**Subject: 1 mL syringe tip for our repeating dispenser**

Hello,

Our laboratory customers dose the same liquid dozens of times in a row. They want a disposable 1 mL syringe tip for our hand-held repeating dispenser. Glycerol-like and volatile liquids must come out as truly as water. We expect to sell 2,000,000 a year.

The dispenser is fixed. Its seat takes a round flange 24 mm across and 4 mm high, and catches hold the rim from below. Its clamp grips an upright head that ends 14 mm above the flange when the tip is empty. The head has three collars, 7.2 mm across and 1.6 mm high, centred 1.9, 6.4 and 9.4 mm below its top, on a 4.1 mm neck. Their spacing tells the dispenser the size. The clamp lifts the head 50 mm to fill, then pushes it down 1 to 5 mm a press.

- A full stroke gives 1 mL within 1% at 20 °C, in equal steps.
- Less than 30 µL stays behind when the tip is empty.
- It reaches 20 mm down a 6 mm opening.
- It is no longer than 125 mm when empty, to suit our blister.
- It weighs under 4 g, as it is thrown away.
- With water it moves under 15 N, and it stays where it is left without dripping.
- It works at 2 bar, and survives a 60 N push on the head, empty or full.
- Users can see roughly how much is left.

It meets water, buffers and ethanol at 4 to 40 °C. Some tips will be irradiated in the blister; none will be autoclaved.

We aim for a factory cost of €0.10 each, bulk packed. The maker is a clean-room plastics moulder with no two-shot presses and one simple assembly press.

Regards,
Product management, liquid handling

---

**Twenty microlitres to the millimetre**

The dispenser fixes the stroke, so the volume fixes the bore. 1,000 µL over 50 mm needs 20 mm², a diameter of 5.05 mm. The liquid has to touch the piston: an air cushion would stretch under a viscous liquid and fill with vapour above a volatile one.

The 1% target calls for a close tolerance. At 5.05 ±0.01 mm, a full stroke gives 997.5 to 1,005.5 µL. Equal steps also rule out draft in the metering length, so the bore is parallel from its floor to the lead-in cone, 59.4 mm higher.

**Sealing at ten cents**

The obvious seal is a rubber ring on the piston. It means a third piece, another mould, another assembly step, and one more material in the sample. Moulding a soft seal onto the piston needs a two-shot press, which the maker lacks, or a second moulding step. At €0.10 I want two pieces and one push, so the piston carries its own lip.

The barrel is medical polypropylene, translucent enough to show the liquid. The piston is HDPE, which is softer and slides on polypropylene without lubricant. HDPE would not stand an autoclave, but the brief excludes that.

The lip is a skirt 1.3 mm long and 0.4 mm thick, open toward the liquid so that pressure tightens it. It is 5.13 mm across, 0.08 mm over the bore. With ±0.015 mm on the lip and ±0.01 mm on the bore, the squeeze runs from 0.055 to 0.105 mm. A groove behind the skirt, 0.3 mm wide at its root, gives it room to spring. Only a band 0.19 mm high, near the free end, has the full diameter.

I estimate 32 N of total pressing force when new. At friction of 0.25 and 0.2 that gives 8 N to start and 6.4 N to slide. The same friction holds the piston between presses, so no spring or catch is needed.

**The liquid left behind**

To reach 20 mm down a 6 mm opening, the 6.8 mm tube must step down to a nozzle. I make the nozzle 27.5 mm long, tapering from 5.2 to 2.8 mm, with a steep cone to a 1.2 mm end and a 0.6 mm outlet.

The passage inside holds about 86 µL. A flat-faced piston would leave all of it, nearly three times the limit. So the piston gets a slim nose that follows the passage with 0.1 mm beside it and stops 0.4 mm above the outlet's short bore. The gaps and the lip's groove then hold about 24 µL.

The nose must not jam in the taper, so the piston stops elsewhere. A 3.4 mm shoulder lands on the bore's flat floor and leaves the lip's edge 0.1 mm clear of it.

**Sixty newtons on a thin rod**

With the piston home, the shoulder bears on a ring from 2.5 to 3.4 mm across: 60 N / 4.2 mm² = 14 MPa, about 0.6 of HDPE's room-temperature yield. The cored neck of the head sees 60 / 8.3 = 7 MPa.

With the tip full, the rod can bow. A plain round rod is the simple choice, but it is a thick section to cool. I use four wings, 2 mm thick and 4.2 mm across, with 12.1 mm² of section, so 60 N gives 5 MPa. The flutes between them let out the air behind the lip.

For the first 10 mm behind the lip the piston is 4.85 mm across, 0.1 mm a side clear of the bore, and limits the tilt. Above that the wings stand 0.4 mm clear, so a slight bow doesn't rub the metering surface. Near the top they widen to a 7.7 mm disc, which centres the head in the barrel's mouth when home.

The barrel hangs by its rim, so the same 60 N passes through the flange. A bare 1.1 mm plate, taken as a cantilever 6.6 mm long round the 9.7 mm mouth, would see about 64 MPa, around twice polypropylene's yield. Four 1 mm gussets therefore run from the tube to the skirt's inner corner. A solid flange would also be strong, but it adds about 0.7 g, nearly all the mass margin, and 4 mm of plastic cools slowly and sinks. I keep a 1.1 mm plate with a skirt about 1 mm thick.

**Getting both pieces out of steel**

Two million a year suits multi-cavity injection moulding for both pieces.

The barrel draws along its axis. A polished pin forms the bore, and its end is piloted in the cavity at the outlet, because so slender a pin would otherwise wander. Two opposed gates in the flange's top load it evenly. The tube wall is 0.875 mm. The skirt, mouth and gussets have draft.

Six ticks, 10 mm or 0.2 mL apart, stand on a spine. They are shallow grooves, 0.1 mm deep with sloped sides and a rounded root, filled with black ink. The pin draws first, so the tube can shrink off the ridges that form them, and the mould needs no slide. The surface is corona treated before inking.

The piston's collars and wings need a mould split lengthwise, but a seam across the lip would leak. An unsplit ring of steel therefore forms the lip. The insert for nose and groove draws first, and the skirt then springs in by up to 0.14 mm a side to come free. A pin cores the head down to the disc. The gate sits on a flat 0.25 mm deep on the disc and one wing, where its vestige has about 0.5 mm of room before the barrel. The collar rims carry four fine ridges each.

There are no bought parts. For assembly, the barrel stands supported under its flange and the piston goes in nose first. The mouth's cone narrows from 8.1 mm to the bore and gathers the lip, and one push seats the shoulder. The wings' chamfers stay about 1 mm above that cone, so they never become the stop.

**Check against the brief**

- *Dispenser fit:* met. The flange is 24 × 4 mm, the head stands 14 mm above it, and the collars are as given.
- *1 mL within 1%:* met by geometry, at most 0.55% out, if the bore holds ±0.01 mm. Ordinary moulding at ±0.1 mm would neither meter nor seal. The steel must be lapped to size at try-out and every lot gauged.
- *Viscous and volatile liquids as true as water:* to be tested. The 24 µL of air left at home becomes a bubble on the first fill. At 2 bar it shrinks by two thirds, 16 µL, so a small dose lags until the pressure falls. The user discards a first step and waits for the flow to stop. Vapour from a volatile liquid also swells the bubble and can push out a drop. If doses stray, the room round the nose must shrink.
- *Under 30 µL left:* met at nominal size, 24 µL. Each 0.01 mm more beside the nose adds about 1.6 µL, so tolerances still to be set must keep that gap under 0.13 mm.
- *Reach:* met. The nozzle is at most 5.2 mm across over 27.5 mm.
- *Length:* met, 110 mm.
- *Mass:* met, 3.2 g.
- *Under 15 N with water:* met by estimate at room temperature, where the tightest lip starts at 8 × 0.105 / 0.08 = 10.5 N. To be tested at 4 °C, where HDPE is stiffer: 15 / 10.5 = 1.4 times the stiffness would use up the limit, and the lip would have to be thinner.
- *Staying put without dripping:* to be tested after storage. The lip creeps, and I expect about 8 N of pressing force to remain. Over the band that is 8 / (π × 5.05 × 0.19) = 2.7 MPa, still well above the liquid's 0.2 MPa.
- *2 bar:* the barrel is strong enough; the seal is to be tested after storage. Hoop stress under the ticks is 0.2 × 5.05 / (2 × 0.775) = 0.65 MPa.
- *60 N, empty:* the piston's sections hold, with less reserve at 40 °C. The barrel's 0.7 mm floor sees 60 / (π × 5.1 × 0.7), about 5 MPa, in shear. Bending in that floor is to be tested, as is the flange in the real catches.
- *60 N, full:* to be tested. I estimate buckling near 100 N at 40 °C, but only about 40 N if the clamp lets the head tilt, which would be a miss. Product management has yet to confirm that the clamp is firm; otherwise the rod must be stiffer. Against a blocked outlet the liquid reaches 60 / 20 = 3 MPa, and the barrel sees about 10 MPa of hoop stress, more at the groove roots.
- *Seeing what is left:* met, by the translucent wall and the ticks.
- *Liquids and temperature:* both plastics suit water, buffers and ethanol at 4 to 40 °C.
- *Irradiation:* to be tested on the chosen polypropylene grade. Ordinary grades turn brittle, so it must be a radiation-stabilised one.
- *€0.10:* not costed. Two pieces, no separate seal, a hollow flange, a barrel mould without slides and a single push all serve it. A quote is needed before release, with inking and gauging included.

One more point is open: nothing in the tip stops the piston at the top. The lip has about 9 mm in reserve beyond the full stroke, but a user can pull the piston out by hand. I have to ask the buyer whether that may be; if not, the barrel needs a stop.

design.py (build123d, millimetres) builds the pieces and their assembly, and ends with product, the parts list, where each made piece names the folder of its shop programs. Its other words: bodies: what moves as one, the first standing still; joints: a tree, each at 0 in the pose drawn; holds_by: the pair that keeps a setting, or hand, or load; stops: copies that meet at the end of a range; order: each copy with the way it comes from, and how far; show: about six seconds of the product at work; stands: false if it is held, hung or bolted down; comes_out: pulls right out; part_of: the larger machine; yearly: how many are made in a year; spec: the ratings, loads, sizes and flows of such a product.

FILE: design.py
"""Syringe tip for a repeater pipette, 1 mL: a PP barrel, and an HDPE piston with its own sealing lip.

Heights are measured from the outlet, with the piston home.
"""
from math import radians, tan

from build123d import *


DRAFT = tan(radians(1))
ROOT_R = 0.3  # inside corners

# Metering: 20 uL for each millimetre. Bore and lip are precision moulded, in steel lapped to size, and gauged
STROKE = 50
BORE_D, BORE_TOL = 5.05, 0.01  # a full stroke stays within 0.6% of 1 mL
ZERO_Z = 28.3  # the lowest tick, and the lip's edge when home

# Barrel: nozzle and tube
TIP_D, TIP_H = 1.2, 1.6
NOZZLE_END_D, NOZZLE_TOP_D = 2.8, 5.2
TUBE_D = 6.8
SHOULDER_Z, SHOULDER_R = 27.5, 0.7
OUTLET_D, OUTLET_H = 0.6, 0.6
THROAT_END_D, THROAT_TOP_D, THROAT_Z = 1.5, 2.5, 1.8  # inside of the nozzle
END_GAP, FLOOR_R = 0.1, 0.15  # the bore's floor stops the piston with the lip this far clear of it

# Barrel: mouth, and the flange that sits in the dispenser's seat (a trade pattern, no standard)
CONE_Z, CONE_H = 87.4, 1.4
MOUTH_D = 9.5
FLANGE_D, FLANGE_H, FLANGE_TOP = 24, 4, 96
FLANGE_R, SKIRT_R = 0.6, 0.3
GUSSETS, GUSSET_T, GUSSET_Z, GUSSET_ANGLE = 4, 1, 84, 35
PLATE_T, SKIRT_T = 1.1, 1  # the flange is hollow underneath
MOUTH_BORE_D, MOUTH_LEAD = 8.1, 0.5
FUNNEL_Z, FUNNEL_H = 87.6, 1.6  # inner cone: lead-in for the lip

# Barrel: graduation, a tick for each 0.2 mL
TICKS, TICK_W = 6, 0.4
TICK_V, TICK_R = 0.12, 0.12  # a flat V, 0.1 deep with its root rounded, that needs no slide in the mould
SCALE_FROM, SCALE_TO = -27, 19  # degrees round the tube from the front gusset

# Piston: the head that the dispenser grips; the spacing of its collars codes the size
HEAD_TOP, HEAD_R = 110, 0.2
NECK_D, SHANK_D = 4.1, 6.3
COLLAR_D, COLLAR_H = 7.2, 1.6
COLLAR_ZS = (99.8, 102.8, 107.3)  # undersides
RIDGES, RIDGE_H = 4, 0.12
CORE_D = 2.5  # hole in the head, down to the disc

# Piston: inside the barrel
DISC_D, DISC_Z, DISC_T = 7.7, 94, 1.2  # centres the head when home; the wings widen to it
GATE_FLAT_X = COLLAR_D / 2  # a flat on the disc and one wing keeps the gate's vestige off the barrel
# With the tip full and the head clamped, the guide bears on the bore's end: the rod buckles at about 100 N at 40 C
WINGS, WING_T = 4, 2
GUIDE_D, GUIDE_L = 4.85, 10  # the wings guide the piston just behind the lip
ROD_D, RELIEF_L = 4.2, 2  # above that they are relieved, so that a bowed rod doesn't rub the bore
FUNNEL_GAP = 0.8  # the wings' chamfers stay above the barrel's inner cone
LAND_T = 0.8  # the round plate that carries the lip
LIP_D, LIP_TOL = BORE_D + 0.08, 0.015  # 0.055 to 0.105 tight; at 0.08 it presses on the bore with 32 N
LIP_H, LIP_T, GROOVE_R = 1.3, 0.4, 0.12
LIP_LEAD, LIP_BAND = 0.08, 0.35  # the sealing band lies at the skirt's free end, where it gives
STOP_D = 3.4  # the nose's shoulder, which lands on the floor
NOSE_GAP, TIP_GAP = 0.1, 0.4  # beside and under the nose when home

LIP_Z = ZERO_Z
FLOOR_Z = LIP_Z - END_GAP
LAND_Z = LIP_Z + LIP_H
GUIDE_Z = LAND_Z + GUIDE_L
NOSE_TIP_Z = OUTLET_H + TIP_GAP
PLATE_Z = FLANGE_TOP - PLATE_T
SKIRT_Z = FLANGE_TOP - FLANGE_H
SKIRT_IN = FLANGE_D / 2 - SKIRT_T
TRAVEL = round(FUNNEL_Z - LIP_Z - LIP_BAND, 1)  # until the lip starts to leave the bore


def corner(sketch, r, z):
    """The corner of a sketch that lies nearest to (r, z)."""
    return sketch.vertices().sort_by_distance((r, z, 0))[0]


def make_bore():
    """The room inside the barrel. The metering length has no draft, so that all steps are equal."""
    with BuildPart() as bore:
        with BuildSketch(Plane.XZ) as section:
            Polygon((0, 0), (OUTLET_D / 2, 0), (OUTLET_D / 2, OUTLET_H),
                    (THROAT_END_D / 2, THROAT_Z), (THROAT_TOP_D / 2, FLOOR_Z),
                    (BORE_D / 2, FLOOR_Z), (BORE_D / 2, FUNNEL_Z), (MOUTH_BORE_D / 2, FUNNEL_Z + FUNNEL_H),
                    (MOUTH_BORE_D / 2 + DRAFT * (FLANGE_TOP - FUNNEL_Z - FUNNEL_H), FLANGE_TOP - MOUTH_LEAD),
                    (MOUTH_BORE_D / 2 + MOUTH_LEAD, FLANGE_TOP), (0, FLANGE_TOP), align=None)
            fillet(corner(section, BORE_D / 2, FUNNEL_Z), ROOT_R)
            fillet(corner(section, BORE_D / 2, FLOOR_Z), FLOOR_R)
        revolve(axis=Axis.Z)
    return bore.part


def make_gussets():
    """Drafted ribs from the tube up into the hollow of the flange."""
    height = PLATE_Z - GUSSET_Z
    with BuildPart() as gussets:
        with BuildSketch(Plane.XY.offset(PLATE_Z)):
            with PolarLocations(0, GUSSETS):
                Rectangle(FLANGE_D / 2, GUSSET_T + DRAFT * height / 2, align=(Align.MIN, Align.CENTER))
        extrude(amount=-height, taper=0.5)
        with Locations((0, 0, GUSSET_Z + height / 2)):
            Cone(TUBE_D / 2, TUBE_D / 2 + height * tan(radians(GUSSET_ANGLE)), height, mode=Mode.INTERSECT)
    return gussets.part


def make_graduation():
    """The room of the ticks and their spine."""
    with BuildSketch() as line:
        Polygon((-TICK_V, 0), (TICK_V, -TICK_W), (TICK_V, TICK_W), align=None)
        fillet(corner(line, -TICK_V, 0), TICK_R)
    with BuildPart() as marks:
        with BuildSketch(Plane.XZ.rotated((0, 0, SCALE_FROM - 90))):
            with Locations((TUBE_D / 2, ZERO_Z + STROKE / 2)):
                with GridLocations(0, STROKE / (TICKS - 1), 1, TICKS):
                    add(line.sketch)
        revolve(axis=Axis.Z, revolution_arc=SCALE_TO - SCALE_FROM)
        with BuildSketch(Plane.XY.offset(ZERO_Z - TICK_W / 2)):
            with PolarLocations(TUBE_D / 2, 1, start_angle=SCALE_FROM - 90):
                add(line.sketch)
        extrude(amount=STROKE + TICK_W)
    return marks.part


def make_barrel():
    nozzle = [(0, 0), (TIP_D / 2, 0), (NOZZLE_END_D / 2, TIP_H), (NOZZLE_TOP_D / 2, SHOULDER_Z)]
    tube = [(TUBE_D / 2, SHOULDER_Z), (TUBE_D / 2, CONE_Z)]
    mouth = [(MOUTH_D / 2, CONE_Z + CONE_H), (MOUTH_D / 2 + DRAFT * (PLATE_Z - CONE_Z - CONE_H), PLATE_Z)]
    flange = [(SKIRT_IN - DRAFT * (PLATE_Z - SKIRT_Z), PLATE_Z), (SKIRT_IN, SKIRT_Z),
              (FLANGE_D / 2 - DRAFT * FLANGE_H, SKIRT_Z), (FLANGE_D / 2, FLANGE_TOP), (0, FLANGE_TOP)]

    with BuildPart() as barrel:
        with BuildSketch(Plane.XZ) as section:
            Polygon(*nozzle, *tube, *mouth, *flange, align=None)
            fillet(corner(section, TUBE_D / 2, SHOULDER_Z), SHOULDER_R)
            fillet(corner(section, FLANGE_D / 2, FLANGE_TOP), FLANGE_R)
            fillet(corner(section, FLANGE_D / 2, SKIRT_Z), SKIRT_R)
            fillet([corner(section, r, PLATE_Z) for r in (MOUTH_D / 2, SKIRT_IN)], ROOT_R)
        revolve(axis=Axis.Z)
        add(make_gussets())
        add(make_bore(), mode=Mode.SUBTRACT)
        add(make_graduation(), mode=Mode.SUBTRACT)
    return barrel.part


def ridged_rim(z):
    """Half section (r, z) of a collar's rim, upward from its underside at z."""
    steps = 2 * RIDGES
    return [(COLLAR_D / 2 - (0 if i % 2 else RIDGE_H), z + COLLAR_H * i / steps) for i in range(steps + 1)]


def make_head_core():
    """The hole that cores out the piston's necks and shank."""
    with BuildPart() as hole:
        with BuildSketch(Plane.XY.offset(HEAD_TOP)):
            Circle(CORE_D / 2)
        extrude(amount=DISC_Z + DISC_T - HEAD_TOP, taper=0.5)
        fillet(hole.edges().sort_by(Axis.Z)[0], ROOT_R)
    return hole.part


def make_piston():
    # The nose fills the nozzle but for a narrow gap, and its shoulder fills the lip but for a groove
    nose = [(0, NOSE_TIP_Z), (OUTLET_D / 2, NOSE_TIP_Z), (THROAT_END_D / 2 - NOSE_GAP, THROAT_Z + TIP_GAP / 2),
            (THROAT_TOP_D / 2 - NOSE_GAP, FLOOR_Z), (STOP_D / 2, FLOOR_Z)]
    groove = [(STOP_D / 2 + DRAFT * LIP_H, LAND_Z), (GUIDE_D / 2 - LIP_T, LAND_Z)]
    # The lip is a skirt, open toward the liquid, so that pressure tightens it
    lip = [(LIP_D / 2 - LIP_T, LIP_Z), (LIP_D / 2 - LIP_LEAD, LIP_Z),
           (LIP_D / 2, LIP_Z + 2 * LIP_LEAD), (LIP_D / 2, LIP_Z + LIP_BAND), (GUIDE_D / 2, LAND_Z)]
    rod = [(GUIDE_D / 2, GUIDE_Z), (ROD_D / 2, GUIDE_Z + RELIEF_L), (ROD_D / 2, FUNNEL_Z + FUNNEL_GAP),
           (DISC_D / 2, FUNNEL_Z + FUNNEL_GAP + FUNNEL_H), (DISC_D / 2, DISC_Z + DISC_T)]
    head = [(SHANK_D / 2 - DRAFT * (COLLAR_ZS[0] - DISC_Z), DISC_Z + DISC_T), (SHANK_D / 2, COLLAR_ZS[0])]
    for z, above in zip(COLLAR_ZS, (*COLLAR_ZS[1:], HEAD_TOP)):
        head += [*ridged_rim(z), (NECK_D / 2, z + COLLAR_H), (NECK_D / 2, above)]

    with BuildPart() as piston:
        with BuildSketch(Plane.XZ) as section:
            Polygon(*nose, *groove, *lip, *rod, *head, (0, HEAD_TOP), align=None)
            fillet([v for v in section.vertices() if abs(v.X - NECK_D / 2) < 1e-6], HEAD_R)
            fillet(corner(section, *head[0]), ROOT_R)
            fillet([corner(section, *point) for point in groove], GROOVE_R)
        revolve(axis=Axis.Z)
        add(make_head_core(), mode=Mode.SUBTRACT)

        # Flutes leave the wings, and let the air behind the lip out
        root, rim = WING_T / 2, DISC_D / 2
        with BuildSketch(mode=Mode.PRIVATE) as flute:
            Polygon((root, root), (rim, root - DRAFT * rim), (rim, rim), (root - DRAFT * rim, rim), align=None)
            fillet(corner(flute, root, root), ROOT_R)
        with BuildSketch(Plane.XY.offset(LAND_Z + LAND_T)):
            with PolarLocations(0, WINGS):
                add(flute.sketch)
        extrude(amount=DISC_Z - LAND_Z - LAND_T, mode=Mode.SUBTRACT)

        # The gate's flat
        with Locations((GATE_FLAT_X, 0, FUNNEL_Z)):
            Box(DISC_D, DISC_D, FLANGE_TOP - FUNNEL_Z, align=(Align.MIN, Align.CENTER, Align.MIN), mode=Mode.SUBTRACT)
    return piston.part


if __name__ == "__main__":
    assembly = Compound(children=[
        Location((0, 0, 0)) * make_barrel(),  # Barrel-1
        Location((0, 0, 0)) * make_piston(),  # Piston-1
    ])

PRIME, DOSE = 1, 5  # mm of stroke at settings 1 and 5: 20 and 100 uL
BREAKAWAY, GLIDE, ON_STOP = 8, 6.4, 12  # N; the lip's 32 N at a friction of 0.25 and 0.2
SEAL = ["Piston-1", "Barrel-1"]
BY_FLANGE = {"grip": "Barrel-1", "at": [0, 0, FLANGE_TOP - FLANGE_H / 2]}


def plunger(what, start, end):
    """A move of the piston: the lip breaks away and glides, and the force rises on the lower stop."""
    way = 1 if end > start else -1
    return {"act": f"syringe plunger {what}", "joint": "stroke", "from": start, "to": end, "source": "worked",
            "grip": "Piston-1", "at": [0, 0, COLLAR_ZS[1] + COLLAR_H / 2], "hold": "Barrel-1", "by": [SEAL],
            "curve": [[start, 0], [start + 0.1 * way, BREAKAWAY], [start + 0.4 * way, GLIDE],
                      [end - 0.1 * way, GLIDE], [end, GLIDE if end else ON_STOP]]}


product = {
    "name": "Repeater pipette syringe tip, 1 mL",
    "yearly": 2000000,
    "pieces": {  # both are unpigmented and translucent, and the ticks are black
        "Barrel": {"folder": "barrel", "material": "PP medical", "finish": "#d9dbda plastic"},
        "Piston": {"folder": "piston", "material": "HDPE", "finish": "#efefed plastic"},
    },
    "bodies": {"barrel": ["Barrel-1"], "piston": ["Piston-1"]},
    "joints": [{"name": "stroke", "type": "slide", "on": "barrel", "moves": "piston", "at": [0, 0, LIP_Z],
                "axis": [0, 0, 1], "range": [0, TRAVEL], "comes_out": True, "holds_by": SEAL}],
    "stops": [{"joint": "stroke", "at": 0, "between": SEAL}],
    "order": [{"put": ["Barrel-1"]}, {"put": ["Piston-1"], "from": [0, 0, 1], "travel": FLANGE_TOP}],
    "show": [{"move": {"stroke": STROKE}, "seconds": 2},
             *[{"move": {"stroke": left}, "seconds": 0.4} for left in range(STROKE - DOSE, -1, -DOSE)]],
    "stands": False,  # it hangs in the dispenser, or lies on its side
    "part_of": "repeater pipette",
    "spec": {
        "size": [FLANGE_D, FLANGE_D, HEAD_TOP],
        "grams": 3.2,
        "mates": [],  # flange and head follow the dispenser, not a standard, and the nozzle is no Luer cone
        "wetted": ["Barrel-1", "Piston-1"],
        "meets": ["water", "ethanol"],
        "range_c": [4, 40],
        "bar": 2,
        "loads": [{"in": "Barrel-1", "bar": 2}, {"joint": "stroke", "newtons": 60}],
        "flows": [{"of": "water", "bar": 2, "in": [0, 0, OUTLET_H / 2], "out": [0, 0, ZERO_Z + STROKE / 5],
                   "open": {"stroke": STROKE}, "bore": OUTLET_D}],
        "acts": [
            {"act": "lift", "mate": "bench", **BY_FLANGE, "by": ["weight"], "source": "worked",
             "curve": [[0, 0], [1, 0.03], [50, 0.03]]},
            plunger("seat", DOSE, 0),
            {"act": "tip on", "mate": "repeater pipette", **BY_FLANGE, "by": ["the dispenser's catches"],
             "source": "usual values", "curve": [[0, 0], [14, 1], [17, 12], [17.5, 4], [18, 15]]},
            plunger("fill", 0, STROKE),
            plunger("prime", STROKE, STROKE - PRIME),
            plunger("dose", STROKE - PRIME, STROKE - PRIME - DOSE),
            plunger("empty", STROKE - PRIME - DOSE, 0),
            {"act": "tip eject", "mate": "repeater pipette", **BY_FLANGE, "by": ["the dispenser's opened catches"],
             "source": "usual values", "curve": [[0, 0], [0.5, 4], [3, 1], [18, 0]]},
        ],
    },
}
